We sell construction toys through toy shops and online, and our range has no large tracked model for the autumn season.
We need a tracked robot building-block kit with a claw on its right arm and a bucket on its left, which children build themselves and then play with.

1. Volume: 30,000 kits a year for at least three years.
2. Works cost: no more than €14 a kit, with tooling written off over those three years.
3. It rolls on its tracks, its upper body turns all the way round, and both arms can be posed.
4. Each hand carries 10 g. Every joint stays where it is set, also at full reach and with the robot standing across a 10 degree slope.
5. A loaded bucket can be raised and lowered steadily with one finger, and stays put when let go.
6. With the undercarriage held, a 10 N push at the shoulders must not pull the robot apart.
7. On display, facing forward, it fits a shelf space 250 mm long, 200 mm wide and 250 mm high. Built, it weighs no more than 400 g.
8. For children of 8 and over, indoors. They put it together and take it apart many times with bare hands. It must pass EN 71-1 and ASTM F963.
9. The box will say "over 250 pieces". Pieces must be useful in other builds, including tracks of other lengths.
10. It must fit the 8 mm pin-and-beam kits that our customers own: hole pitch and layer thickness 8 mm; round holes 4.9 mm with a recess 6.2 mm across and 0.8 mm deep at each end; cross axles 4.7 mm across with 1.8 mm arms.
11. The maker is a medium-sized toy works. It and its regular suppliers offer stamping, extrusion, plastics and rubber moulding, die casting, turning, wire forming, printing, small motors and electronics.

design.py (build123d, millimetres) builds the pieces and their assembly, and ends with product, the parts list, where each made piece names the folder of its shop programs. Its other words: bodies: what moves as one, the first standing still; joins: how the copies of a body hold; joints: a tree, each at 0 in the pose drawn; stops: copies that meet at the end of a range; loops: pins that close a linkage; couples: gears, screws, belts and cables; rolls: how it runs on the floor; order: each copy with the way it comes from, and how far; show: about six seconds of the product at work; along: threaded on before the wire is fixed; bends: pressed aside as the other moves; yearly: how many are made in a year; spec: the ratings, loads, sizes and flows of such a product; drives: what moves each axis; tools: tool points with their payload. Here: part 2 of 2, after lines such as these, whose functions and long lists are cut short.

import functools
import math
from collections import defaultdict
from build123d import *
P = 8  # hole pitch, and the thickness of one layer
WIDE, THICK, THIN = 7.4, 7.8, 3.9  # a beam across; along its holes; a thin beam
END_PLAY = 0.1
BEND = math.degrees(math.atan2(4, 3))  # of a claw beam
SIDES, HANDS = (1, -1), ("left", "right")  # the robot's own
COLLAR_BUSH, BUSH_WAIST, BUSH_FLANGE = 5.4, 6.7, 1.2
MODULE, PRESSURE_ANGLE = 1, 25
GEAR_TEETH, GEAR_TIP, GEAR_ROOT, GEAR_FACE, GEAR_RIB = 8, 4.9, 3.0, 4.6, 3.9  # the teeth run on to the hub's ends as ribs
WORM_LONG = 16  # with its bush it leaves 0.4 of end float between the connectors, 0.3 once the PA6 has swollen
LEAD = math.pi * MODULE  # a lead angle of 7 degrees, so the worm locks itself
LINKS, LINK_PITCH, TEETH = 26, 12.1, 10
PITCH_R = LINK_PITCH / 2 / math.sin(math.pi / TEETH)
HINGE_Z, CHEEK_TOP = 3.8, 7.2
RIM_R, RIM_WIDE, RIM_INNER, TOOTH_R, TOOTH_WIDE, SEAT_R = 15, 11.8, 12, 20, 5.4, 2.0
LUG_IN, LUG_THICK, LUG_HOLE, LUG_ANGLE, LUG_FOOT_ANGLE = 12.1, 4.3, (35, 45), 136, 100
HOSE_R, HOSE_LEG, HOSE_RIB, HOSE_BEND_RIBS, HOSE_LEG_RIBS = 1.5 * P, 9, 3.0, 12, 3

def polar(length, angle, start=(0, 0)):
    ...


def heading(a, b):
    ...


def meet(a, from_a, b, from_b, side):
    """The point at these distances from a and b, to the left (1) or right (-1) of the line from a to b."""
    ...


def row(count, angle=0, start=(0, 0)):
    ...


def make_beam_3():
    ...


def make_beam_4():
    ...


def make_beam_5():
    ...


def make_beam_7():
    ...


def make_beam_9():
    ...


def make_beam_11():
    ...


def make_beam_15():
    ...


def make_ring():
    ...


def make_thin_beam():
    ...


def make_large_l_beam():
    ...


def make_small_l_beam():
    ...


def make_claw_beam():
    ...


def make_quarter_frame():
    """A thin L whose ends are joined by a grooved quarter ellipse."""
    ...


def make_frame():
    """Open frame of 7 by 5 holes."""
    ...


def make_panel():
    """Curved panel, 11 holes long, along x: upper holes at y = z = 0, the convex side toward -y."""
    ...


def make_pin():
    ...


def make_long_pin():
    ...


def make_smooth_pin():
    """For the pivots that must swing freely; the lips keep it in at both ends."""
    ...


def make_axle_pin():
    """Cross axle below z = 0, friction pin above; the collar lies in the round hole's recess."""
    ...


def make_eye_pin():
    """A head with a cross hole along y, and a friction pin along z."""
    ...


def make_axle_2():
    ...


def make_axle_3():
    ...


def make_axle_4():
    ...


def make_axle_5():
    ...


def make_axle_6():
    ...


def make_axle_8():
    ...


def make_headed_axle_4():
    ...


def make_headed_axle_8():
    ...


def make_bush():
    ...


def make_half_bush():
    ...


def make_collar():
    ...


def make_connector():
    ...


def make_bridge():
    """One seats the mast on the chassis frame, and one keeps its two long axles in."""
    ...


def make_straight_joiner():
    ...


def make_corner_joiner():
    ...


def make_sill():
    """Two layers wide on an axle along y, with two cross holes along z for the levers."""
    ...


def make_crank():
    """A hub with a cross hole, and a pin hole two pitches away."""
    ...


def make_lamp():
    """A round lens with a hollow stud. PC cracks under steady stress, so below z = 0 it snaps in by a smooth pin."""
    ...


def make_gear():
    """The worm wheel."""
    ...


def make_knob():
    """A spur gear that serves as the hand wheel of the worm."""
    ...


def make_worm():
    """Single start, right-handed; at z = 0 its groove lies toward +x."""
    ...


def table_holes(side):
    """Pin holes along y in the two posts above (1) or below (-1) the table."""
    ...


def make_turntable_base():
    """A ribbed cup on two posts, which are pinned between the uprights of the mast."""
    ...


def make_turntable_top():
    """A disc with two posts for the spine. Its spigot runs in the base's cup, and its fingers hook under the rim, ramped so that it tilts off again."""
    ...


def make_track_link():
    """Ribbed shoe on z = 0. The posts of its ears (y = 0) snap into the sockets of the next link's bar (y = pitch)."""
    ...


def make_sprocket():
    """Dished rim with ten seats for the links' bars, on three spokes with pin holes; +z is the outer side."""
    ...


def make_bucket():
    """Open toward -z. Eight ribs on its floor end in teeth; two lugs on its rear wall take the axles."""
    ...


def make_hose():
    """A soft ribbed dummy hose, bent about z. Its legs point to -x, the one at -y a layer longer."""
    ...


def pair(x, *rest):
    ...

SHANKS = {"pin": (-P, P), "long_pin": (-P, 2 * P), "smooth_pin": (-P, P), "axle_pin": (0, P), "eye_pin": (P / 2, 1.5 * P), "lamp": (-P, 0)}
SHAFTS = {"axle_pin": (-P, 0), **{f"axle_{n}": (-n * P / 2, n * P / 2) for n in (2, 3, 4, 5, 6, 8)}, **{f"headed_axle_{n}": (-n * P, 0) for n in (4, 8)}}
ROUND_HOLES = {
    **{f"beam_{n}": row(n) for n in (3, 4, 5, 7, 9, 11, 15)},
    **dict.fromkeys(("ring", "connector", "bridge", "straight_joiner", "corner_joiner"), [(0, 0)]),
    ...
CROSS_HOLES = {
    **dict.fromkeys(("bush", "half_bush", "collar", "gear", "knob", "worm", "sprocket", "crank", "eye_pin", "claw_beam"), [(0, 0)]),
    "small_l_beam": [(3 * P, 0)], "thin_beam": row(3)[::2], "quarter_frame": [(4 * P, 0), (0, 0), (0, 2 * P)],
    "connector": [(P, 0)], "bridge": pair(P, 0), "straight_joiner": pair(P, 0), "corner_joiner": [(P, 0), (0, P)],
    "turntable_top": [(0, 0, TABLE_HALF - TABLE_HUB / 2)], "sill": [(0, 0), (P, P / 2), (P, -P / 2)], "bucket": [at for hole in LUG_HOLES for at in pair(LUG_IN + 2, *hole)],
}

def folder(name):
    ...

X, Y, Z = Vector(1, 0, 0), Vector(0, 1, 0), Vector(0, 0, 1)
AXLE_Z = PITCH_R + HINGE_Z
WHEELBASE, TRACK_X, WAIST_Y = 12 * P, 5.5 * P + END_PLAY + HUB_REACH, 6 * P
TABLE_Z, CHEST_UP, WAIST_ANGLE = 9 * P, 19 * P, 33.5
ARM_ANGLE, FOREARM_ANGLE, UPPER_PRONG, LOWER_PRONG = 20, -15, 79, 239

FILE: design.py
HANGER_ANGLE, KNUCKLE_ANGLE, BOOM_ANGLE, TILT_ANGLE, HANDLE_ANGLE = 265, 316, 3, 32, 150
SHOULDER, GEAR_AT, WORM_X, BOOM_X = (2 * P, 0), (3 * P, 2 * P), 6.5 * P, 7 * P
L_SPAN = math.hypot(4 * P, 2 * P)  # from end to end of a large L beam

# The chassis is laid out from its front axle, all above it from the chest panel's upper holes.
CHASSIS = Rot(0, 0, -WAIST_ANGLE) * Pos(0, -WAIST_Y, AXLE_Z)
TORSO = Pos(0, -SHOULDER[0], AXLE_Z + CHEST_UP)

PIECE_TRAVEL, GROUP_TRAVEL = 5 * P, 15 * P
places, bodies, body_of = defaultdict(list), defaultdict(list), {}


def yz(angle):
    return Vector(0, *polar(1, angle))


def listed(vector):
    return [round(v, 4) + 0 for v in vector]


class Build:
    """Pieces that are put together aside, in the order in which they go on."""

    def __init__(self, name, body, frame=TORSO):
        self.name, self.body, self.frame, self.steps = name, body, frame, []

    def point(self, *at):
        return listed((self.frame * Pos(*at)).position)

    def direction(self, way):
        return listed(Vector(self.point(way)) - self.frame.position)

    def step(self, copies, way, travel):
        travel += max(-SHAFTS.get(folder(copy.rpartition("-")[0]), (0,))[0] for copy in copies)
        self.steps.append({"put": copies, "from": self.direction(way), "travel": travel} if self.steps else {"put": copies})

    def steer(self, copy, *moves):
        self.steps.append({"put": [copy], "path": [self.direction(move) for move in moves]})

    def place(self, name, at, along, run, body=None):
        places[name].append(self.frame * Plane(at, x_dir=run, z_dir=along).location)
        copy = f"{name}-{len(places[name])}"
        body_of[copy] = body or self.body
        bodies[body_of[copy]].append(copy)
        return copy

    def put(self, name, points, along, run, way=None, body=None, travel=PIECE_TRAVEL):
        """Copies at these points, with their z along and their x on run; they come from way, or else from along."""
        copies = [self.place(name, at, along, run, body) for at in points]
        self.step(copies, way or along, travel)
        return copies[0]

    def bent(self, name, x, corner, end, side, way, body=None):
        """A bent beam across x whose long leg points to end, and whose other leg turns left (1) or right (-1) from it."""
        return self.put(name, [(x, *corner)], side * X, yz(heading(corner, end)), way, body)

    def aside(self, other):
        self.steps.append({"group": other.name, "steps": other.steps})
        return "@" + other.name

    def fit(self, other, way):
        group = self.aside(other)
        self.steps.append({"put": [group], "from": self.direction(way), "travel": GROUP_TRAVEL})


def across(x, *holes):
    return [(x, *hole) for hole in holes]


# ---------------------------------------------------------------- chassis
mast = Build("mast", "chassis", CHASSIS)
TABLE_BASE = mast.put("Grey turntable base", [(0, WAIST_Y, TABLE_Z)], Z, X)
mast.put("Black long pin", [(x, WAIST_Y - P / 2, TABLE_Z + z) for x, _, z in table_holes(-1)], Y, X, -Y)
mast.put("Black beam 9", pair(P, WAIST_Y - P, 0), -Y, Z)
for side, hand in zip(SIDES, HANDS):
    hip = Build(f"{hand} hip", "chassis", CHASSIS)
    hip.put("Black eye pin", [(side * P, WAIST_Y, 6 * P)], side * X, Z)
    hip.put("Grey axle 3", [(side * P, WAIST_Y, 6 * P)], Y, X)
    mast.fit(hip, Y)
mast.put("Black long pin", pair(P, WAIST_Y - 1.5 * P, 2 * P), Y, X, -Y)
mast.put("Black pin", pair(P, WAIST_Y - 1.5 * P, 5 * P), -Y, X)
mast.put("Yellow beam 5", pair(P, WAIST_Y - 2 * P, P), -Y, Z)
mast.put("Yellow beam 5", pair(P, WAIST_Y, P), Y, Z)
mast.put("Black long pin", pair(P, WAIST_Y + P / 2, 4 * P), -Y, X, Y)
mast.put("Black beam 9", pair(P, WAIST_Y + P, 0), Y, Z)
seat = Build("mast seat", "chassis", CHASSIS)  # its pin snaps into the frame, and keeps the mast's holes in line for the long axles
seat.put("Grey bridge", [(0, WAIST_Y + 2 * P, P)], Z, X)
seat.put("Black axle pin", pair(P, WAIST_Y + 1.5 * P, P), -Y, X)
seat.put("Black pin", [(0, WAIST_Y + 2 * P, P / 2)], -Z, X)
mast.fit(seat, Y)

member = Build("cross member", "chassis", CHASSIS)
member.put("Grey beam 7", [(3 * P, 3 * P, 0)], -Y, -X)
member.put("Black pin", pair(2 * P, 2.5 * P, 0), -Y, X)
member.put("Black beam 7", [(3 * P, 2 * P, 0)], -Y, -X)
member.put("Grey headed axle 8", pair(P, 1.5 * P, 0), -Y, X)

HIP, HEEL = (WAIST_Y, 6 * P), (9 * P, P)
FOOT = meet(HEEL, 8 * P, HIP, 7 * P, 1)
LEG_ANGLE = heading(FOOT, HIP)
LEG = row(9, LEG_ANGLE, FOOT)
robot = Build("robot", "chassis", CHASSIS)
robot.put("Grey frame", [(0, WAIST_Y, 0)], Z, X)
robot.fit(mast, Z)
robot.fit(member, -Y)
robot.put("Grey bridge", [(0, 9 * P, 0)], Z, X, Y)
robot.put("Black pin", pair(2 * P, 8 * P, P / 2), Z, X)
robot.put("Grey connector", pair(2 * P, 8 * P, P), Z, Y)
for side in SIDES:
    out = side * X
    robot.put("Yellow beam 9", across(side * 2 * P, FOOT), out, yz(LEG_ANGLE))
    robot.put("Black pin", across(side * 2.5 * P, FOOT, LEG[6], LEG[8]), out, Y)
    robot.put("Blue long pin", across(side * 2.5 * P, LEG[4]), out, Y)
    robot.put("Blue axle pin", across(side * 2.5 * P, HEEL), out, Y)
    robot.put("Yellow beam 11", across(side * 3 * P, FOOT), out, yz(heading(FOOT, HEEL)))
    robot.put("Yellow beam 7", across(side * 3 * P, LEG[2]), out, yz(LEG_ANGLE))
    robot.put("Black long pin", across(side * 3.5 * P, (WAIST_Y - P, 0), (WAIST_Y + P, 0)), out, Y)
    robot.put("Black beam 11", [(side * 4 * P, P, 0)], out, Y)
    robot.put("Black beam 15", [(side * 5 * P, -2 * P, 0)], out, Y)


# ---------------------------------------------------------------- tracks
WRAP, RUN = TEETH // 2, (LINKS - TEETH) // 2  # links round a sprocket, and between the two
TOOTH_ANGLE, SAG_WRAP, REAR = 360 / TEETH, 33, (WHEELBASE, 0)  # the sagging run lies in the seats up to 33 degrees past the top


def track_hinges(turned=0):
    """Round the front sprocket, which has turned by so many teeth, along the floor, round the rear one, and back in a sagging arc."""
    first = math.ceil(-turned - SAG_WRAP / TOOTH_ANGLE)
    front = [polar(PITCH_R, 90 + (turned + k) * TOOTH_ANGLE) for k in range(first, math.floor(WRAP - turned) + 1)]
    start = front[-1][0] + math.sqrt(LINK_PITCH**2 - (front[-1][1] + PITCH_R) ** 2)
    floor = [(start + k * LINK_PITCH, -PITCH_R) for k in range(math.ceil((WHEELBASE - start) / LINK_PITCH))]
    seat = heading(REAR, meet(floor[-1], LINK_PITCH, REAR, PITCH_R, -1))
    rear = [polar(PITCH_R, seat + k * TOOTH_ANGLE, REAR) for k in range(math.ceil((90 + SAG_WRAP - seat) / TOOTH_ANGLE))]
    points = front + floor + rear
    run, span, bend = LINKS + 1 - len(points), math.dist(rear[-1], front[0]), 0.1  # bend: half the angle between two links of the arc
    for _ in range(20):
        bend *= math.sqrt((run - span / LINK_PITCH) / (run - math.sin(run * bend) / math.sin(bend)))
    for k in range(run - 1):
        points.append(polar(LINK_PITCH, heading(rear[-1], front[0]) + math.degrees(bend) * (run - 1 - 2 * k), points[-1]))
    return points[-first:] + points[:-first]


def link_angles(hinges):
    return [heading(a, b) for a, b in zip(hinges, hinges[1:] + hinges[:1])]


HINGES = track_hinges()
LINK_ANGLES, SEAT_ANGLES = link_angles(HINGES), (-90, heading(REAR, HINGES[WRAP + RUN]))
# Both runs are chained on the bench. The lower one is carried on round the sprockets, which back each link as it snaps on,
# and the upper one closes the track over them.
WHEELS, TRACK_JOINS = {}, []
for side, hand in zip(SIDES, HANDS):
    out = side * X
    for y, end, seat in zip((0, WHEELBASE), ("front", "rear"), SEAT_ANGLES):
        wheel = Build(f"{hand} {end} wheel", f"{hand} {end} wheel", CHASSIS)
        wheel.put("Grey headed axle 4", [(side * 7.5 * P, y, 0)], out, yz(seat))
        wheel.put("Red collar", [(side * (7.5 * P - COLLAR_BUSH / 2 - 0.05), y, 0)], -out, yz(seat))
        sprocket = wheel.put("Black sprocket", [(side * TRACK_X, y, 0)], out, yz(seat), -out)
        robot.fit(wheel, out)
        robot.put("Red bush", [(side * 4 * P, y, 0)], -out, yz(seat), body=wheel.body)
        WHEELS[wheel.body] = (sprocket, robot.point(side * TRACK_X, y, 0))
    links = [robot.place("Track link", (side * TRACK_X, *polar(HINGE_Z, angle - 90, HINGES[k])), yz(angle + 90), X, f"{hand} link {k}") for k, angle in enumerate(LINK_ANGLES)]
    lower, upper = [Build(f"{hand} {run} run", None, CHASSIS) for run in ("lower", "upper")]
    for run, first in ((lower, WRAP), (upper, LINKS - RUN)):
        for k in range(first, first + RUN):
            run.step([links[k]], yz(LINK_ANGLES[k]), P)
    robot.fit(lower, -Z)
    for k in (*range(WRAP + RUN, LINKS - RUN), *reversed(range(WRAP))):
        robot.steer(links[k], yz(LINK_ANGLES[k] - 90) * P, out * PIECE_TRAVEL)
    robot.steer(robot.aside(upper), Z * (P + 2), out * PIECE_TRAVEL)
    TRACK_JOINS += [[a, b, "snap"] for a, b in zip(links, links[1:] + links[:1])]

# ---------------------------------------------------------------- torso
torso = Build("torso", "torso")
torso.put("Yellow beam 9", [(-4 * P, -P, -4 * P)], Z, X)
torso.put("Black pin", pair(3 * P, -P, -4.5 * P), -Z, X)
torso.put("Yellow beam 9", [(-4 * P, -P, -5 * P)], -Z, X)
torso.put("Black long pin", pair(2 * P, -P, -5.5 * P), -Z, X)
torso.put("Yellow beam 5", [(-2 * P, -P, -6 * P)], -Z, X)
torso.put("Black beam 7", [(-3 * P, -P, -7 * P)], -Z, X)
torso.put("Black long pin", [(0, -P, -7.5 * P), (-P, -P, -7.5 * P)], -Z, X)
torso.put("Yellow beam 7", [(-3 * P, -P, -8 * P)], -Z, X)
torso.put("Black pin", pair(P, -P, -3.5 * P), Z, X)
torso.put("Black beam 3", [(-P, -P, -3 * P)], Z, X)
torso.put("Black long pin", pair(2 * P, -P, -3.5 * P), Z, X)
torso.put("Blue long pin", pair(4 * P, -P, -3.5 * P), Z, Y)
torso.put("Yellow beam 7", pair(2 * P, -P, -3 * P), Z, Y)
torso.put("Yellow panel", [(0, 0, 0)], Z, X)
torso.put("Red lamp", pair(4 * P, -P / 2, 0), -Y, X)
torso.put("Black long pin", pair(2 * P, 4 * P, -3.5 * P), Z, X, -Z)
torso.put("Black pin", pair(2 * P, 5 * P, -3.5 * P), -Z, X)
torso.put("Black beam 3", pair(2 * P, 3 * P, -4 * P), -Z, Y)
torso.put("Yellow panel", [(0, 3 * P, 0)], Z, -X)
for y in (P, 2 * P):
    torso.put("Black pin", pair(2 * P, y, -2.5 * P), Z, X)
    torso.put("Black beam 7", [(-3 * P, y, -2 * P)], Z, X)
    torso.put("Yellow beam 7", [(-3 * P, y, -P)], Z, X)
    torso.put("Black long pin", pair(3 * P, y, -P / 2), -Z, X, Z)
    torso.put("Yellow beam 9", [(-4 * P, y, 0)], Z, X)
# Four uprights join the turntable to the chest, and an L beam ties it to the waist beams.
SPINE_Y, SPINE_Z = SHOULDER[0], TABLE_Z - CHEST_UP
spine = Build("spine", "torso")
TABLE_TOP = spine.put("Black turntable top", [(0, SPINE_Y, SPINE_Z)], Z, X)
spine.put("Red axle 2", [(0, SPINE_Y, SPINE_Z + P / 2)], Z, X)
spine.put("Black long pin", [(x, SPINE_Y + P / 2, SPINE_Z + z) for x, _, z in table_holes(1)], -Y, X, Y)
spine.put("Black beam 7", pair(P, SPINE_Y + P, SPINE_Z + P), Y, Z)
for side, hand in zip(SIDES, HANDS):
    head = Build(f"{hand} spine head", "torso")
    head.put("Black eye pin", [(side * P, SPINE_Y, -3 * P)], Z, X)
    head.put("Grey axle 3", [(side * P, SPINE_Y, -3 * P)], Y, X)
    spine.fit(head, -Y)
spine.put("Black beam 7", pair(P, SPINE_Y - P, SPINE_Z + P), -Y, Z)
spine.put("Black small L beam", [(0, -P, SPINE_Z + P)], Z, Y, travel=GROUP_TRAVEL)
torso.fit(spine, -Z)
for side in SIDES:
    torso.put("Black pin", across(side * 5.5 * P, (0, 0), (3 * P, 0)), side * X, Y)
RIGHT_SHOULDER = torso.put("Yellow beam 5", [(-6 * P, 0, 0)], -X, Y)

# the rack on the back, in which the right arm's rocker turns
ROCKER_AT = (7 * P, -2 * P)
rack = Build("rack", "torso")
rack.put("Grey axle 5", [(0, 5 * P, -P)], X, Y)
for side in SIDES:
    rack.put("Grey connector", [(side * P, 5 * P, -2 * P)], Y, Z, side * X)
    rack.bent("Yellow large L beam", side * 2 * P, (5 * P, -2 * P), (5 * P, 0), -1, side * X)
    rack.put("Red axle 2", [(side * 2.5 * P, 5 * P, -2 * P)], side * X, Y)
    rack.put("Black eye pin", [(side * 3 * P, 5 * P, -2 * P)], -Y, Z, side * X)
    rack.put("Blue long pin", [(side * 2.5 * P, 5 * P, P)], side * X, Y)
torso.put("Black pin", pair(P, 4.5 * P, -2 * P), Y, X)
torso.fit(rack, Y)

# ---------------------------------------------------------------- cab
roof = Build("roof", "torso")
roof.put("Black straight joiner", [(0, 2 * P, 5 * P)], Y, X)
roof.put("Red lamp", [(0, 1.5 * P, 5 * P)], -Y, X)
sill = Build("sill", "torso")
sill.put("Yellow sill", [(0, 0, P)], Z, Y)
sill.put("Grey axle 5", [(0, 0, P)], X, Y)
sill.put("Red axle 2", pair(P / 2, P, 1.5 * P), Z, X)
cab = Build("cab", "torso")
cab.bent("Blue large L beam", 0, (4 * P, P), (4 * P, 5 * P), 1, X)
cab.put("Grey axle 5", [(0, 2 * P, P)], X, Y)
cab.put("Black axle 4", [(0, 4 * P, 5 * P)], X, Y)
cab.put("Red axle 2", across(0, (4 * P, P), (4 * P, 3 * P), (4 * P, 4 * P)), X, Y)
for side in SIDES:
    out = side * X
    roof.put("Red axle 2", [(side * 1.5 * P, 2 * P, 5 * P)], out, Y)
    sill.put("Yellow connector", [(side * 1.5 * P, P, P)], Z, -Y, out)
    cab.put("Black thin beam", [(side * 0.75 * P, 4 * P, P)], out, Z)
    cab.put("Yellow half bush", [(side * 0.75 * P, 4 * P, 4 * P)], out, Y)
    cab.put("Black bush", [(side * P, 4 * P, 5 * P)], out, Y)
    cab.put("Black eye pin", [(side * P, 2 * P, P)], -Z, Y, out)
for side in SIDES:
    cab.bent("Black quarter frame", side * 1.75 * P, (2 * P, 5 * P), (2 * P, P), 1, side * X)
    cab.bent("Black quarter frame", side * 2.25 * P, (2 * P, P), (2 * P, 5 * P), 1, side * X)
    if side > 0:
        cab.fit(roof, -X)
        cab.fit(sill, -X)
torso.fit(cab, Z)

# ---------------------------------------------------------------- right arm
ARM = {k: polar(k * P, ARM_ANGLE, SHOULDER) for k in range(-7, 4)}
ELBOW = ARM[-7]
FOREARM = {k: polar(k * P, FOREARM_ANGLE, ELBOW) for k in range(-7, 1)}
PRONG_AT = {"lower": FOREARM[-7], "upper": polar(P, FOREARM_ANGLE + 90, FOREARM[-7])}
STRUT_FOOT = polar(2 * P, ARM_ANGLE + 90, ARM[2])
STRUT_TOP = meet(STRUT_FOOT, L_SPAN, ROCKER_AT, 7 * P, 1)
ROCKER_ANGLE = heading(ROCKER_AT, STRUT_TOP)

forearm = Build("forearm", "forearm")
FOREARM_BEAM = forearm.put("Yellow beam 9", across(-7 * P, FOREARM[-6]), X, yz(FOREARM_ANGLE))
forearm.put("Blue pin", across(-7.5 * P, FOREARM[-1], FOREARM[-2]), -X, Y)
forearm.put("Yellow beam 3", across(-8 * P, FOREARM[-3]), -X, yz(FOREARM_ANGLE))
forearm.put("Black long pin", across(-7.5 * P, FOREARM[-6]), X, Y, -X)
PALMS = [forearm.bent("Black small L beam", (side - 7) * P, FOREARM[-7], ELBOW, 1, side * X) for side in SIDES]
forearm.put("Grey axle 3", across(-7 * P, FOREARM[-4]), X, yz(FOREARM_ANGLE))
PRONGS, PRONG_TIPS = {}, {}
for side, hand, palm in zip(SIDES, ("inner", "outer"), PALMS):
    for jaw, angle, turn in (("upper", UPPER_PRONG, 1), ("lower", LOWER_PRONG, -1)):
        body, root = f"{hand} {jaw} prong", PRONG_AT[jaw]
        peg = forearm.put("Blue axle pin", across((1.5 * side - 7) * P, root), -side * X, yz(angle), side * X, body)
        prong = forearm.bent("Yellow claw beam", (2 * side - 7) * P, root, polar(P, angle, root), turn, side * X, body)
        PRONG_TIPS[body] = (prong, forearm.point((2 * side - 7) * P, *polar(3 * P, angle + turn * BEND, polar(3 * P, angle, root))))
        PRONGS[body] = (forearm.point((2 * side - 7) * P, *root), [peg, palm])

rocker = Build("rocker", "rocker")  # it guides the strut behind the shoulder
rocker.put("Black corner joiner", across(-5 * P, ROCKER_AT), yz(ROCKER_ANGLE + 90), X)
rocker.put("Grey axle 8", across(-P / 2, ROCKER_AT), X, yz(ROCKER_ANGLE))
rocker.put("Grey bush", across(-3 * P, ROCKER_AT), X, yz(ROCKER_ANGLE))
rocker.put("Grey axle 6", across(-5 * P, polar(3.5 * P, ROCKER_ANGLE, ROCKER_AT)), yz(ROCKER_ANGLE), X)
ROCKER_HEAD = rocker.put("Black corner joiner", across(-5 * P, STRUT_TOP), X, yz(ROCKER_ANGLE + 90), yz(ROCKER_ANGLE))

arm = Build("right arm", "upper arm")
arm.put("Yellow beam 11", across(-8 * P, ELBOW), X, yz(ARM_ANGLE))
arm.put("Blue long pin", across(-7.5 * P, ARM[-3], ARM[1]), -X, Y, X)
arm.put("Black pin", across(-7.5 * P, ARM[-2]), X, Y)
arm.put("Blue pin", across(-8.5 * P, ARM[3]), -X, Y)
ARM_STOP = arm.put("Yellow beam 5", across(-7 * P, ARM[-3]), X, yz(ARM_ANGLE))
ARM_PIN = arm.put("Black long pin", across(-6.5 * P, SHOULDER), -X, Y, X)
arm.put("Yellow panel", across(-8 * P, polar(2 * P, ARM_ANGLE + 90, SHOULDER)), yz(ARM_ANGLE + 90), -yz(ARM_ANGLE), -X)
ELBOW_PIN = arm.put("Blue pin", across(-7.5 * P, ELBOW), X, Y)
arm.fit(forearm, X)
arm.put("Black smooth pin", across(-7.5 * P, STRUT_FOOT), X, Y)
STRUT = arm.bent("Yellow large L beam", -7 * P, meet(STRUT_FOOT, 4 * P, STRUT_TOP, 2 * P, -1), STRUT_FOOT, -1, X, "strut")
TOP_PIN = arm.put("Black long pin", across(-6.5 * P, STRUT_TOP), X, Y, body="strut")
arm.put("Black ring", across(-6 * P, STRUT_TOP), X, Y, body="strut")
arm.fit(rocker, X)
torso.fit(arm, -X)
torso.put("Grey bush", across(3 * P, ROCKER_AT), X, yz(ROCKER_ANGLE), body="rocker")

# ---------------------------------------------------------------- left arm: its linkage, then the worm drive that lifts it
WRIST = polar(4 * P, HANGER_ANGLE, SHOULDER)  # the knuckle hangs here, and carries the boom
BOOM = row(11, BOOM_ANGLE, polar(-6 * P, BOOM_ANGLE, polar(2 * P, KNUCKLE_ANGLE, WRIST)))
TIE_AT = polar(2 * P, TILT_ANGLE, BOOM[2])  # a tilt link on the boom guides the ties and lets the bucket curl, as on an excavator
BUCKET_TOP = meet(TIE_AT, L_SPAN, BOOM[0], 2 * P, -1)
TIE_CORNER = meet(TIE_AT, 2 * P, BUCKET_TOP, 4 * P, -1)
BUCKET_ANGLE = heading(BOOM[0], BUCKET_TOP) - LUG_ANGLE
CRANK_PIN = meet(GEAR_AT, 2 * P, BOOM[8], math.hypot(4 * P, 6 * P), 1)
CRANK_ANGLE = heading(GEAR_AT, CRANK_PIN)
LINK_CORNER = meet(CRANK_PIN, 4 * P, BOOM[8], 6 * P, 1)
LINK_ANGLE = heading(LINK_CORNER, BOOM[8])
LINK = row(8, LINK_ANGLE, LINK_CORNER)

outer = Build("outer boom", "boom")
OUTER_BOOM = outer.put("Yellow beam 11", across(BOOM_X + P, BOOM[0]), X, yz(BOOM_ANGLE))
outer.put("Black axle pin", across(BOOM_X + P / 2, BOOM[8]), X, Y, -X)  # the link turns on its axle end, shut in between the two booms
LINK_BEAM = outer.put("Yellow beam 7", across(BOOM_X, LINK[1]), X, yz(LINK_ANGLE), -X, "link")

loader = Build("left arm", "boom")
loader.put("Yellow beam 11", across(BOOM_X - P, BOOM[0]), X, yz(BOOM_ANGLE))
loader.put("Black long pin", across(BOOM_X - P / 2, BOOM[4], BOOM[10]), X, Y)
loader.put("Black ring", across(BOOM_X, BOOM[4], BOOM[10]), X, Y)
BOOM_PIN = loader.put("Black pin", across(BOOM_X - P / 2, BOOM[6]), X, Y)
KNUCKLE_BEAM = loader.put("Black beam 3", across(BOOM_X, WRIST), X, yz(KNUCKLE_ANGLE), body="knuckle")
TILT_PIN = loader.put("Black pin", across(BOOM_X - P / 2, BOOM[2]), X, Y)
TILT_LINK = loader.put("Yellow beam 3", across(BOOM_X, BOOM[2]), X, yz(TILT_ANGLE), body="tilt link")
loader.fit(outer, X)
TIE_PIN = loader.put("Blue long pin", across(BOOM_X - P / 2, TIE_AT), X, Y, -X, "tie")
TIES = [loader.bent("Black large L beam", BOOM_X - side * P, TIE_CORNER, BUCKET_TOP, 1, -side * X, "tie") for side in SIDES]
loader.put("Black smooth pin", across(BOOM_X + P / 2, WRIST), X, Y, body="hanger")
HANGER = loader.put("Black beam 5", across(BOOM_X + P, SHOULDER), X, yz(HANGER_ANGLE), body="hanger")
loader.put("Blue long pin", across(BOOM_X + 1.5 * P, TIE_CORNER), -X, Y, X, "tie")
loader.put("Black straight joiner", across(BOOM_X + 2 * P, TIE_CORNER), X, yz(HANDLE_ANGLE), body="tie")
loader.put("Black long pin", across(BOOM_X + P / 2, LINK[1], LINK[2]), X, Y, body="link")
LINK_SPACER = loader.put("Yellow beam 4", across(BOOM_X + P, LINK[1]), X, yz(LINK_ANGLE), body="link")
loader.bent("Yellow large L beam", BOOM_X + 2 * P, LINK_CORNER, CRANK_PIN, 1, X, "link")
loader.put("Blue smooth pin", across(BOOM_X + 1.5 * P, CRANK_PIN), X, Y, -X, "link")  # the crank pin; its lips hold it in link and crank
HOSE = loader.put("Grey hose", across(BOOM_X + 1.5 * P + HOSE_LEG, polar(5.5 * P, LINK_ANGLE, LINK_CORNER)), yz(LINK_ANGLE - 90), X, X, "link")
BUCKET_LIP = polar(-math.hypot(*LUG_HOLE), BUCKET_ANGLE + heading((0, 0), LUG_HOLE), BOOM[0])
BUCKET = loader.put("Black bucket", across(BOOM_X, BUCKET_LIP), yz(BUCKET_ANGLE + 90), X, -yz(BUCKET_ANGLE + 45), "bucket")
for hole, way in ((BOOM[0], yz(BOOM_ANGLE - 45)), (BUCKET_TOP, Z)):
    loader.put("Yellow bush", across(BOOM_X, hole), X, yz(BUCKET_ANGLE), way, "bucket")
    loader.put("Grey headed axle 4", across(BOOM_X + LUG_IN + LUG_THICK, hole), X, yz(BUCKET_ANGLE), body="bucket")

WORM_Y, WORM_Z = 2.5 * P - END_PLAY, GEAR_AT[1] + P
mesh_at = GEAR_AT[0] - math.radians(CRANK_ANGLE) * GEAR_TEETH * MODULE / 2 - WORM_Y  # the gear's top tooth, along the worm
WORM_RUN = (-Z).rotate(Axis.Y, -360 * mesh_at / LEAD)
screw = Build("worm shaft", "worm")
screw.put("Grey axle 6", [(WORM_X, 2.5 * P, WORM_Z)], Y, WORM_RUN)
WORM = screw.put("Grey worm", [(WORM_X, WORM_Y, WORM_Z)], Y, WORM_RUN)
screw.put("Grey bush", [(WORM_X, WORM_Y - (WORM_LONG + THICK) / 2, WORM_Z)], -Y, WORM_RUN)
WORM_BEARING = screw.put("Grey connector", [(WORM_X, 0, WORM_Z)], -Y, -Z, body="torso")
pinion = Build("gear shaft", "crank")
pinion.put("Grey axle 3", across(WORM_X + P / 2, GEAR_AT), X, yz(CRANK_ANGLE))
GEAR = pinion.put("Grey gear", across(WORM_X, GEAR_AT), X, yz(CRANK_ANGLE), -X)

drive = Build("left shoulder", "torso")
drive.put("Yellow beam 5", [(6 * P, 0, 0)], X, Y)
drive.put("Black pin", [(5.5 * P, 2 * P, 0)], -X, Y)
drive.put("Black beam 5", [(5 * P, 2 * P, -P)], -X, Z)
drive.put("Blue long pin", [(6.5 * P, P, 0)], -X, Y, X)
drive.put("Black pin", [(6.5 * P, 4 * P, 0)], X, Y)
drive.put("Black beam 5", [(7 * P, 0, 0)], X, Y)
drive.bent("Black small L beam", 5 * P, (P, 2 * P), (P, 0), -1, -X)
drive.put("Blue long pin", across(5.5 * P, (P, 2 * P), (2 * P, 2 * P)), X, Y)
drive.bent("Black quarter frame", WORM_X - 0.75 * P, (4 * P, 2 * P), (0, 2 * P), -1, X)
drive.put("Grey axle 3", [(6 * P, 0, 2 * P)], X, Y)
drive.fit(pinion, X)
drive.fit(screw, X)
drive.put("Grey connector", [(WORM_X, 4 * P, WORM_Z)], Y, -Z)
drive.put("Red axle 2", [(WORM_X, 4 * P, 2 * P)], X, Y)
KNOB = drive.put("Black knob", [(WORM_X, 5 * P, WORM_Z)], Y, WORM_RUN, body="worm")
drive.bent("Black quarter frame", WORM_X + 0.75 * P, (4 * P, 2 * P), (0, 2 * P), -1, X)
drive.put("Black crank", across(WORM_X + 1.5 * P, GEAR_AT), X, yz(CRANK_ANGLE), body="crank")
HANGER_PIN = drive.put("Blue pin", across(BOOM_X + P / 2, SHOULDER), X, Y)
torso.fit(drive, X)
torso.fit(loader, X)
robot.fit(torso, Z)

# ---------------------------------------------------------------- materials, and what holds what
COLOURS = {"Yellow": "#f7d410 plastic", "Black": "#222024 plastic", "Grey": "#b4b7bb plastic", "Track": "#9b9ea4 plastic", "Blue": "#0f5aa8 plastic", "Red": "#d0161e plastic"}


def material(kind):
    if kind in ("lamp", "hose", "worm"):
        return {"lamp": "PC", "hose": "TPE", "worm": "PA6"}[kind]
    return "acetal (POM)" if kind in SHAFTS or kind in SHANKS or kind in ("gear", "knob", "track_link", "turntable_top") else "ABS"


def every_copy():
    return [(f"{name}-{k + 1}", folder(name), place) for name in places for k, place in enumerate(places[name])]


def grips(shanks, holes, snaps):
    """A join for each hole that holds a shank: a pin's lips snap behind its last holes, the rest is a push fit by hand."""
    centres = [(copy, (place * Pos(*at)).position) for copy, kind, place in every_copy() for at in holes.get(kind, ())]
    found = {}
    for copy, kind, place in every_copy():
        if kind in shanks:
            (low, high), plane = shanks[kind], Plane(place)
            for other, centre in centres:
                held = body_of[other] == body_of[copy] or kind == "smooth_pin"  # what swings on a smooth pin hangs on its lips alone
                if held and (centre - plane.origin).cross(plane.z_dir).length < 0.3 and low < (z := (centre - plane.origin).dot(plane.z_dir)) < high:
                    # The worm drive's inner frame passes over the lips and is then shut in by the outer frame
                    filled = low + P < z < high - P and "quarter frame" not in other
                    found[copy, other] = "snap" if snaps and not filled else "press"
    return [[*copies, how] for copies, how in found.items()]


def finish(name):
    return COLOURS[name.split()[0]]  # the lamps' red is clear, not opaque


def copies(name, piece):
    return [place * piece for place in places[name]]


if __name__ == "__main__":
    beam_3_shape = make_beam_3()
    beam_5_shape = make_beam_5()
    beam_7_shape = make_beam_7()
    beam_9_shape = make_beam_9()
    beam_11_shape = make_beam_11()
    large_l_beam_shape = make_large_l_beam()
    pin_shape = make_pin()
    long_pin_shape = make_long_pin()
    smooth_pin_shape = make_smooth_pin()
    axle_pin_shape = make_axle_pin()
    bush_shape = make_bush()
    connector_shape = make_connector()
    assembly = Compound(children=[
        *copies("Black beam 3", beam_3_shape),  # Black beam 3
        *copies("Yellow beam 3", beam_3_shape),  # Yellow beam 3
        *copies("Yellow beam 4", make_beam_4()),  # Yellow beam 4
        *copies("Black beam 5", beam_5_shape),  # Black beam 5
        *copies("Yellow beam 5", beam_5_shape),  # Yellow beam 5
        *copies("Black beam 7", beam_7_shape),  # Black beam 7
        *copies("Grey beam 7", beam_7_shape),  # Grey beam 7
        *copies("Yellow beam 7", beam_7_shape),  # Yellow beam 7
        *copies("Black beam 9", beam_9_shape),  # Black beam 9
        *copies("Yellow beam 9", beam_9_shape),  # Yellow beam 9
        *copies("Black beam 11", beam_11_shape),  # Black beam 11
        *copies("Yellow beam 11", beam_11_shape),  # Yellow beam 11
        *copies("Black beam 15", make_beam_15()),  # Black beam 15
        *copies("Black ring", make_ring()),  # Black ring
        *copies("Black thin beam", make_thin_beam()),  # Black thin beam
        *copies("Black large L beam", large_l_beam_shape),  # Black large L beam
        *copies("Blue large L beam", large_l_beam_shape),  # Blue large L beam
        *copies("Yellow large L beam", large_l_beam_shape),  # Yellow large L beam
        *copies("Black small L beam", make_small_l_beam()),  # Black small L beam
        *copies("Yellow claw beam", make_claw_beam()),  # Yellow claw beam
        *copies("Black quarter frame", make_quarter_frame()),  # Black quarter frame
        *copies("Grey frame", make_frame()),  # Grey frame
        *copies("Yellow panel", make_panel()),  # Yellow panel
        *copies("Black pin", pin_shape),  # Black pin
        *copies("Blue pin", pin_shape),  # Blue pin
        *copies("Black long pin", long_pin_shape),  # Black long pin
        *copies("Blue long pin", long_pin_shape),  # Blue long pin
        *copies("Black smooth pin", smooth_pin_shape),  # Black smooth pin
        *copies("Blue smooth pin", smooth_pin_shape),  # Blue smooth pin
        *copies("Black axle pin", axle_pin_shape),  # Black axle pin
        *copies("Blue axle pin", axle_pin_shape),  # Blue axle pin
        *copies("Black eye pin", make_eye_pin()),  # Black eye pin
        *copies("Red axle 2", make_axle_2()),  # Red axle 2
        *copies("Grey axle 3", make_axle_3()),  # Grey axle 3
        *copies("Black axle 4", make_axle_4()),  # Black axle 4
        *copies("Grey axle 5", make_axle_5()),  # Grey axle 5
        *copies("Grey axle 6", make_axle_6()),  # Grey axle 6
        *copies("Grey axle 8", make_axle_8()),  # Grey axle 8
        *copies("Grey headed axle 4", make_headed_axle_4()),  # Grey headed axle 4
        *copies("Grey headed axle 8", make_headed_axle_8()),  # Grey headed axle 8
        *copies("Black bush", bush_shape),  # Black bush
        *copies("Grey bush", bush_shape),  # Grey bush
        *copies("Red bush", bush_shape),  # Red bush
        *copies("Yellow bush", bush_shape),  # Yellow bush
        *copies("Yellow half bush", make_half_bush()),  # Yellow half bush
        *copies("Red collar", make_collar()),  # Red collar
        *copies("Grey turntable base", make_turntable_base()),  # Grey turntable base
        *copies("Black turntable top", make_turntable_top()),  # Black turntable top
        *copies("Grey connector", connector_shape),  # Grey connector
        *copies("Yellow connector", connector_shape),  # Yellow connector
        *copies("Grey bridge", make_bridge()),  # Grey bridge
        *copies("Black straight joiner", make_straight_joiner()),  # Black straight joiner
        *copies("Black corner joiner", make_corner_joiner()),  # Black corner joiner
        *copies("Yellow sill", make_sill()),  # Yellow sill
        *copies("Black crank", make_crank()),  # Black crank
        *copies("Red lamp", make_lamp()),  # Red lamp
        *copies("Grey gear", make_gear()),  # Grey gear
        *copies("Black knob", make_knob()),  # Black knob
        *copies("Grey worm", make_worm()),  # Grey worm
        *copies("Track link", make_track_link()),  # Track link
        *copies("Black sprocket", make_sprocket()),  # Black sprocket
        *copies("Black bucket", make_bucket()),  # Black bucket
        *copies("Grey hose", make_hose()),  # Grey hose
    ])


def hinge(name, on, moves, at, axis=(1, 0, 0), **more):
    return {"name": name, "type": "hinge", "on": on, "moves": moves, "at": at, "axis": list(axis), **more}


def pivot(x, hole):
    return torso.point(x, *hole)


def track_bends(turned=0):
    angles = link_angles(track_hinges(turned))
    return [(angles[k] - angles[k - 1] + 180) % 360 - 180 for k in range(LINKS)]


def track_joints(side, hand):
    """Every link hinges on the next, both ways round from link 0 to the loop in the upper run."""
    joints = [hinge(f"{hand} track", "chassis", f"{hand} link 0", robot.point(side * TRACK_X, 0, 0), robot.direction(X), range=[0, RIDE * TOOTH_ANGLE], limp=True)]
    drawn = track_bends()
    for way, numbers in ((1, range(1, LOOP_HINGE)), (-1, (0, *range(LINKS - 1, LOOP_HINGE, -1)))):
        for k in numbers:
            on, moves = (f"{hand} link {(k - 1) % LINKS}", f"{hand} link {k}")[::way]
            at = robot.point(side * TRACK_X, *HINGES[k])
            joints.append(hinge(f"{hand} hinge {k}", on, moves, at, robot.direction(way * X), range=[round(end - drawn[k], 1) for end in LINK_RANGE], limp=True))
    return joints

def rolled(teeth):
    """Pushed on by so many teeth; three hinges of each track find their own angles."""
    move = {"roll": teeth * math.radians(TOOTH_ANGLE) * TOOTH_R}
    for hand in HANDS:
        move[f"{hand} track"] = teeth * TOOTH_ANGLE
        for k, (now, drawn) in enumerate(zip(track_bends(teeth), track_bends())):
            if k not in FREE_HINGES:
                move[f"{hand} hinge {k}"] = round(now - drawn, 2)
    return move


def others(joint):
    return {name: 0 for name in LEFT_ARM if name != joint}


def stance(waist, shoulder, elbow, closed, left_arm):
    jaws = {name: closed * PRONG_SHUT[name.split()[1]] for name in PRONGS}
    return {"waist": waist, "right shoulder": shoulder, "elbow": elbow, **jaws, **dict(zip(LEFT_ARM, left_arm))}


# Each range ends where two pieces meet, with the other joints as drawn (for the bucket, the arm is forward); the right claw goes down until it meets the track.
# The worm swings the left forearm about the free knuckle, from -24 to 40 degrees; shoulder, boom and bucket are set by hand.
# With the payload they ask at most 32, 14 and 9 N mm of friction pins that give 70, 70 and 17 to 120.
# Curled for carrying, the bucket has its mouth 37 degrees above the level and its floor within 9 degrees of it.
ARM_RANGE, ELBOW_RANGE = [-79.5, 62], [-77, 147]
KNOB_RANGE, HANGER_RANGE, BOOM_RANGE, BUCKET_RANGE = [-330, 968], [-127, 24], [-1.5, 44], [-1, 118.5]
LEFT_ARM, CARRY = ("knob", "left shoulder", "boom", "bucket"), (-180, -28, 28, 117)
PRONG_RANGE, PRONG_SHUT = {"upper": [-117, 105], "lower": [-97, 129]}, {"upper": 54, "lower": -43}
LINK_RANGE, RIDE = [-21, 88], WRAP - 1  # from straight; a track asks -6 to 36 degrees of its hinges
LOOP_HINGE = LINKS - WRAP
FREE_HINGES = (WRAP + 2, WRAP + RUN + 1, LOOP_HINGE)  # on the floor, on the rear sprocket and in the upper run

product = {
    "name": "Tracked robot with claw and bucket, a construction kit",
    "yearly": 30000,
    "pieces": {name: {"folder": folder(name), "material": material(folder(name)), "finish": finish(name)} for name in places},
    "bodies": dict(bodies),
    "joins": [*grips(SHANKS, ROUND_HOLES, True), *grips(SHAFTS, CROSS_HOLES, False), *TRACK_JOINS, [TABLE_TOP, TABLE_BASE, "snap"], [HOSE, LINK_BEAM, "snap"], [HOSE, LINK_SPACER, "snap"]],
    "joints": [
        *[hinge(name, "chassis", name, at, robot.direction(X)) for name, (_, at) in WHEELS.items()],
        *[joint for side, hand in zip(SIDES, HANDS) for joint in track_joints(side, hand)],
        hinge("waist", "chassis", "torso", robot.point(0, WAIST_Y, TABLE_Z), (0, 0, 1), holds_by=[TABLE_TOP, TABLE_BASE]),
        hinge("right shoulder", "torso", "upper arm", pivot(-6.5 * P, SHOULDER), range=ARM_RANGE, holds_by=[ARM_PIN, RIGHT_SHOULDER]),
        hinge("strut", "upper arm", "strut", pivot(-7.5 * P, STRUT_FOOT)),
        hinge("rocker", "strut", "rocker", pivot(-5 * P, STRUT_TOP), holds_by=[TOP_PIN, ROCKER_HEAD]),
        hinge("elbow", "upper arm", "forearm", pivot(-7.5 * P, ELBOW), range=ELBOW_RANGE, holds_by=[ELBOW_PIN, FOREARM_BEAM]),
        *[hinge(name, "forearm", name, at, range=PRONG_RANGE[name.split()[1]], holds_by=grip) for name, (at, grip) in PRONGS.items()],
        hinge("knob", "torso", "worm", torso.point(WORM_X, WORM_Y, WORM_Z), (0, 1, 0), range=KNOB_RANGE, after=others("knob"), holds_by=[WORM, GEAR]),
        hinge("crank", "torso", "crank", pivot(WORM_X, GEAR_AT)),
        hinge("left shoulder", "torso", "hanger", pivot(BOOM_X + P / 2, SHOULDER), range=HANGER_RANGE, after=others("left shoulder"), holds_by=[HANGER_PIN, HANGER]),
        hinge("knuckle", "hanger", "knuckle", pivot(BOOM_X + P / 2, WRIST)),
        hinge("boom", "knuckle", "boom", pivot(BOOM_X, BOOM[6]), range=BOOM_RANGE, after=others("boom"), holds_by=[BOOM_PIN, KNUCKLE_BEAM]),
        hinge("link", "crank", "link", pivot(BOOM_X + 1.5 * P, CRANK_PIN)),
        hinge("bucket", "boom", "bucket", pivot(BOOM_X, BOOM[0]), range=BUCKET_RANGE, after={**others("bucket"), "left shoulder": -60}, holds_by=[TILT_PIN, TILT_LINK]),
        hinge("tie", "bucket", "tie", pivot(BOOM_X, BUCKET_TOP)),
        hinge("tilt link", "tie", "tilt link", pivot(BOOM_X, TIE_AT), holds_by=[TIE_PIN, TILT_LINK]),
    ],
    "stops": [
        {"joint": "right shoulder", "at": ARM_RANGE[0], "between": [STRUT, ARM_STOP]},
        {"joint": "knob", "at": KNOB_RANGE[0], "between": [TIES[1], HANGER]},
        {"joint": "knob", "at": KNOB_RANGE[1], "between": [LINK_BEAM, KNOB]},
        {"joint": "left shoulder", "at": HANGER_RANGE[0], "between": [KNUCKLE_BEAM, WORM_BEARING]},
        {"joint": "left shoulder", "at": HANGER_RANGE[1], "between": [TIES[1], HANGER]},
        {"joint": "boom", "at": BOOM_RANGE[0], "between": [TIES[1], HANGER]},
        {"joint": "bucket", "at": BUCKET_RANGE[0], "between": [TIES[1], OUTER_BOOM]},
        {"joint": "bucket", "at": BUCKET_RANGE[1], "between": [BUCKET, OUTER_BOOM]},
    ],
    "loops": [
        *[{"between": [f"{hand} link {LOOP_HINGE - 1}", f"{hand} link {LOOP_HINGE}"], "at": robot.point(side * TRACK_X, *HINGES[LOOP_HINGE]), "axis": robot.direction(X)} for side, hand in zip(SIDES, HANDS)],
        {"between": ["rocker", "torso"], "at": pivot(-2 * P, ROCKER_AT), "axis": [1, 0, 0]},
        {"between": ["link", "boom"], "at": pivot(BOOM_X + P / 2, BOOM[8]), "axis": [1, 0, 0]},
        {"between": ["tilt link", "boom"], "at": pivot(BOOM_X, BOOM[2]), "axis": [1, 0, 0]},
    ],
    "couples": [{"follows": "crank", "drive": "knob", "ratio": 1 / GEAR_TEETH, "between": [GEAR, WORM]}],
    "bends": [[HOSE, OUTER_BOOM]],  # with the bucket low, the boom presses the hose's soft neck aside; this ends the boom's range
    # The sprockets roll on their tracks, and these on the floor
    "rolls": {"along": robot.direction(-Y), "wheels": [[name, sprocket] for name, (sprocket, _) in WHEELS.items()]},
    # The kit has no motor, cell, board or cable: it is pushed and posed by hand, and friction pins and the worm keep the pose.
    "drives": [],
    "order": robot.steps,
    "show": [
        {"move": stance(-WAIST_ANGLE, 25, -10, 0, (-300, -30, 0, 0)), "seconds": 0.8},
        {"move": stance(-WAIST_ANGLE, 25, -10, 1, (320, 0, 0, 0)), "seconds": 0.8},
        {"move": stance(-WAIST_ANGLE, 0, 0, 1, (0, -20, 10, 85)), "seconds": 0.7},
        {"move": stance(-WAIST_ANGLE, -40, 20, 1, CARRY), "seconds": 0.5},
        {"move": stance(60, -40, 20, 1, CARRY), "seconds": 0.7},
        {"move": stance(60, -40, 20, 0, (-300, -45, 0, 0)), "seconds": 0.7},
        {"move": stance(0, 0, 0, 0, (0, 0, 0, 0)), "seconds": 0.7},
        *[{"move": rolled(k / 4), "seconds": 0.08, "steady": True} for k in range(1, 4 * RIDE + 1)],
    ],
    "tools": [{"on": on, "at": at, "payload_kg": 0.01} for on, at in (PRONG_TIPS["inner lower prong"], (BUCKET, pivot(BOOM_X, BUCKET_LIP)))],
    "spec": {
        "grams": 325,
        "size": [None, None, 220],
        "work": [{"drive": "knob", "by": "finger", "out": "crank", "travel": (KNOB_RANGE[1] - KNOB_RANGE[0]) / GEAR_TEETH, "newtons": 50}],  # N mm at the crank; the arm with its payload asks 12
    },
}
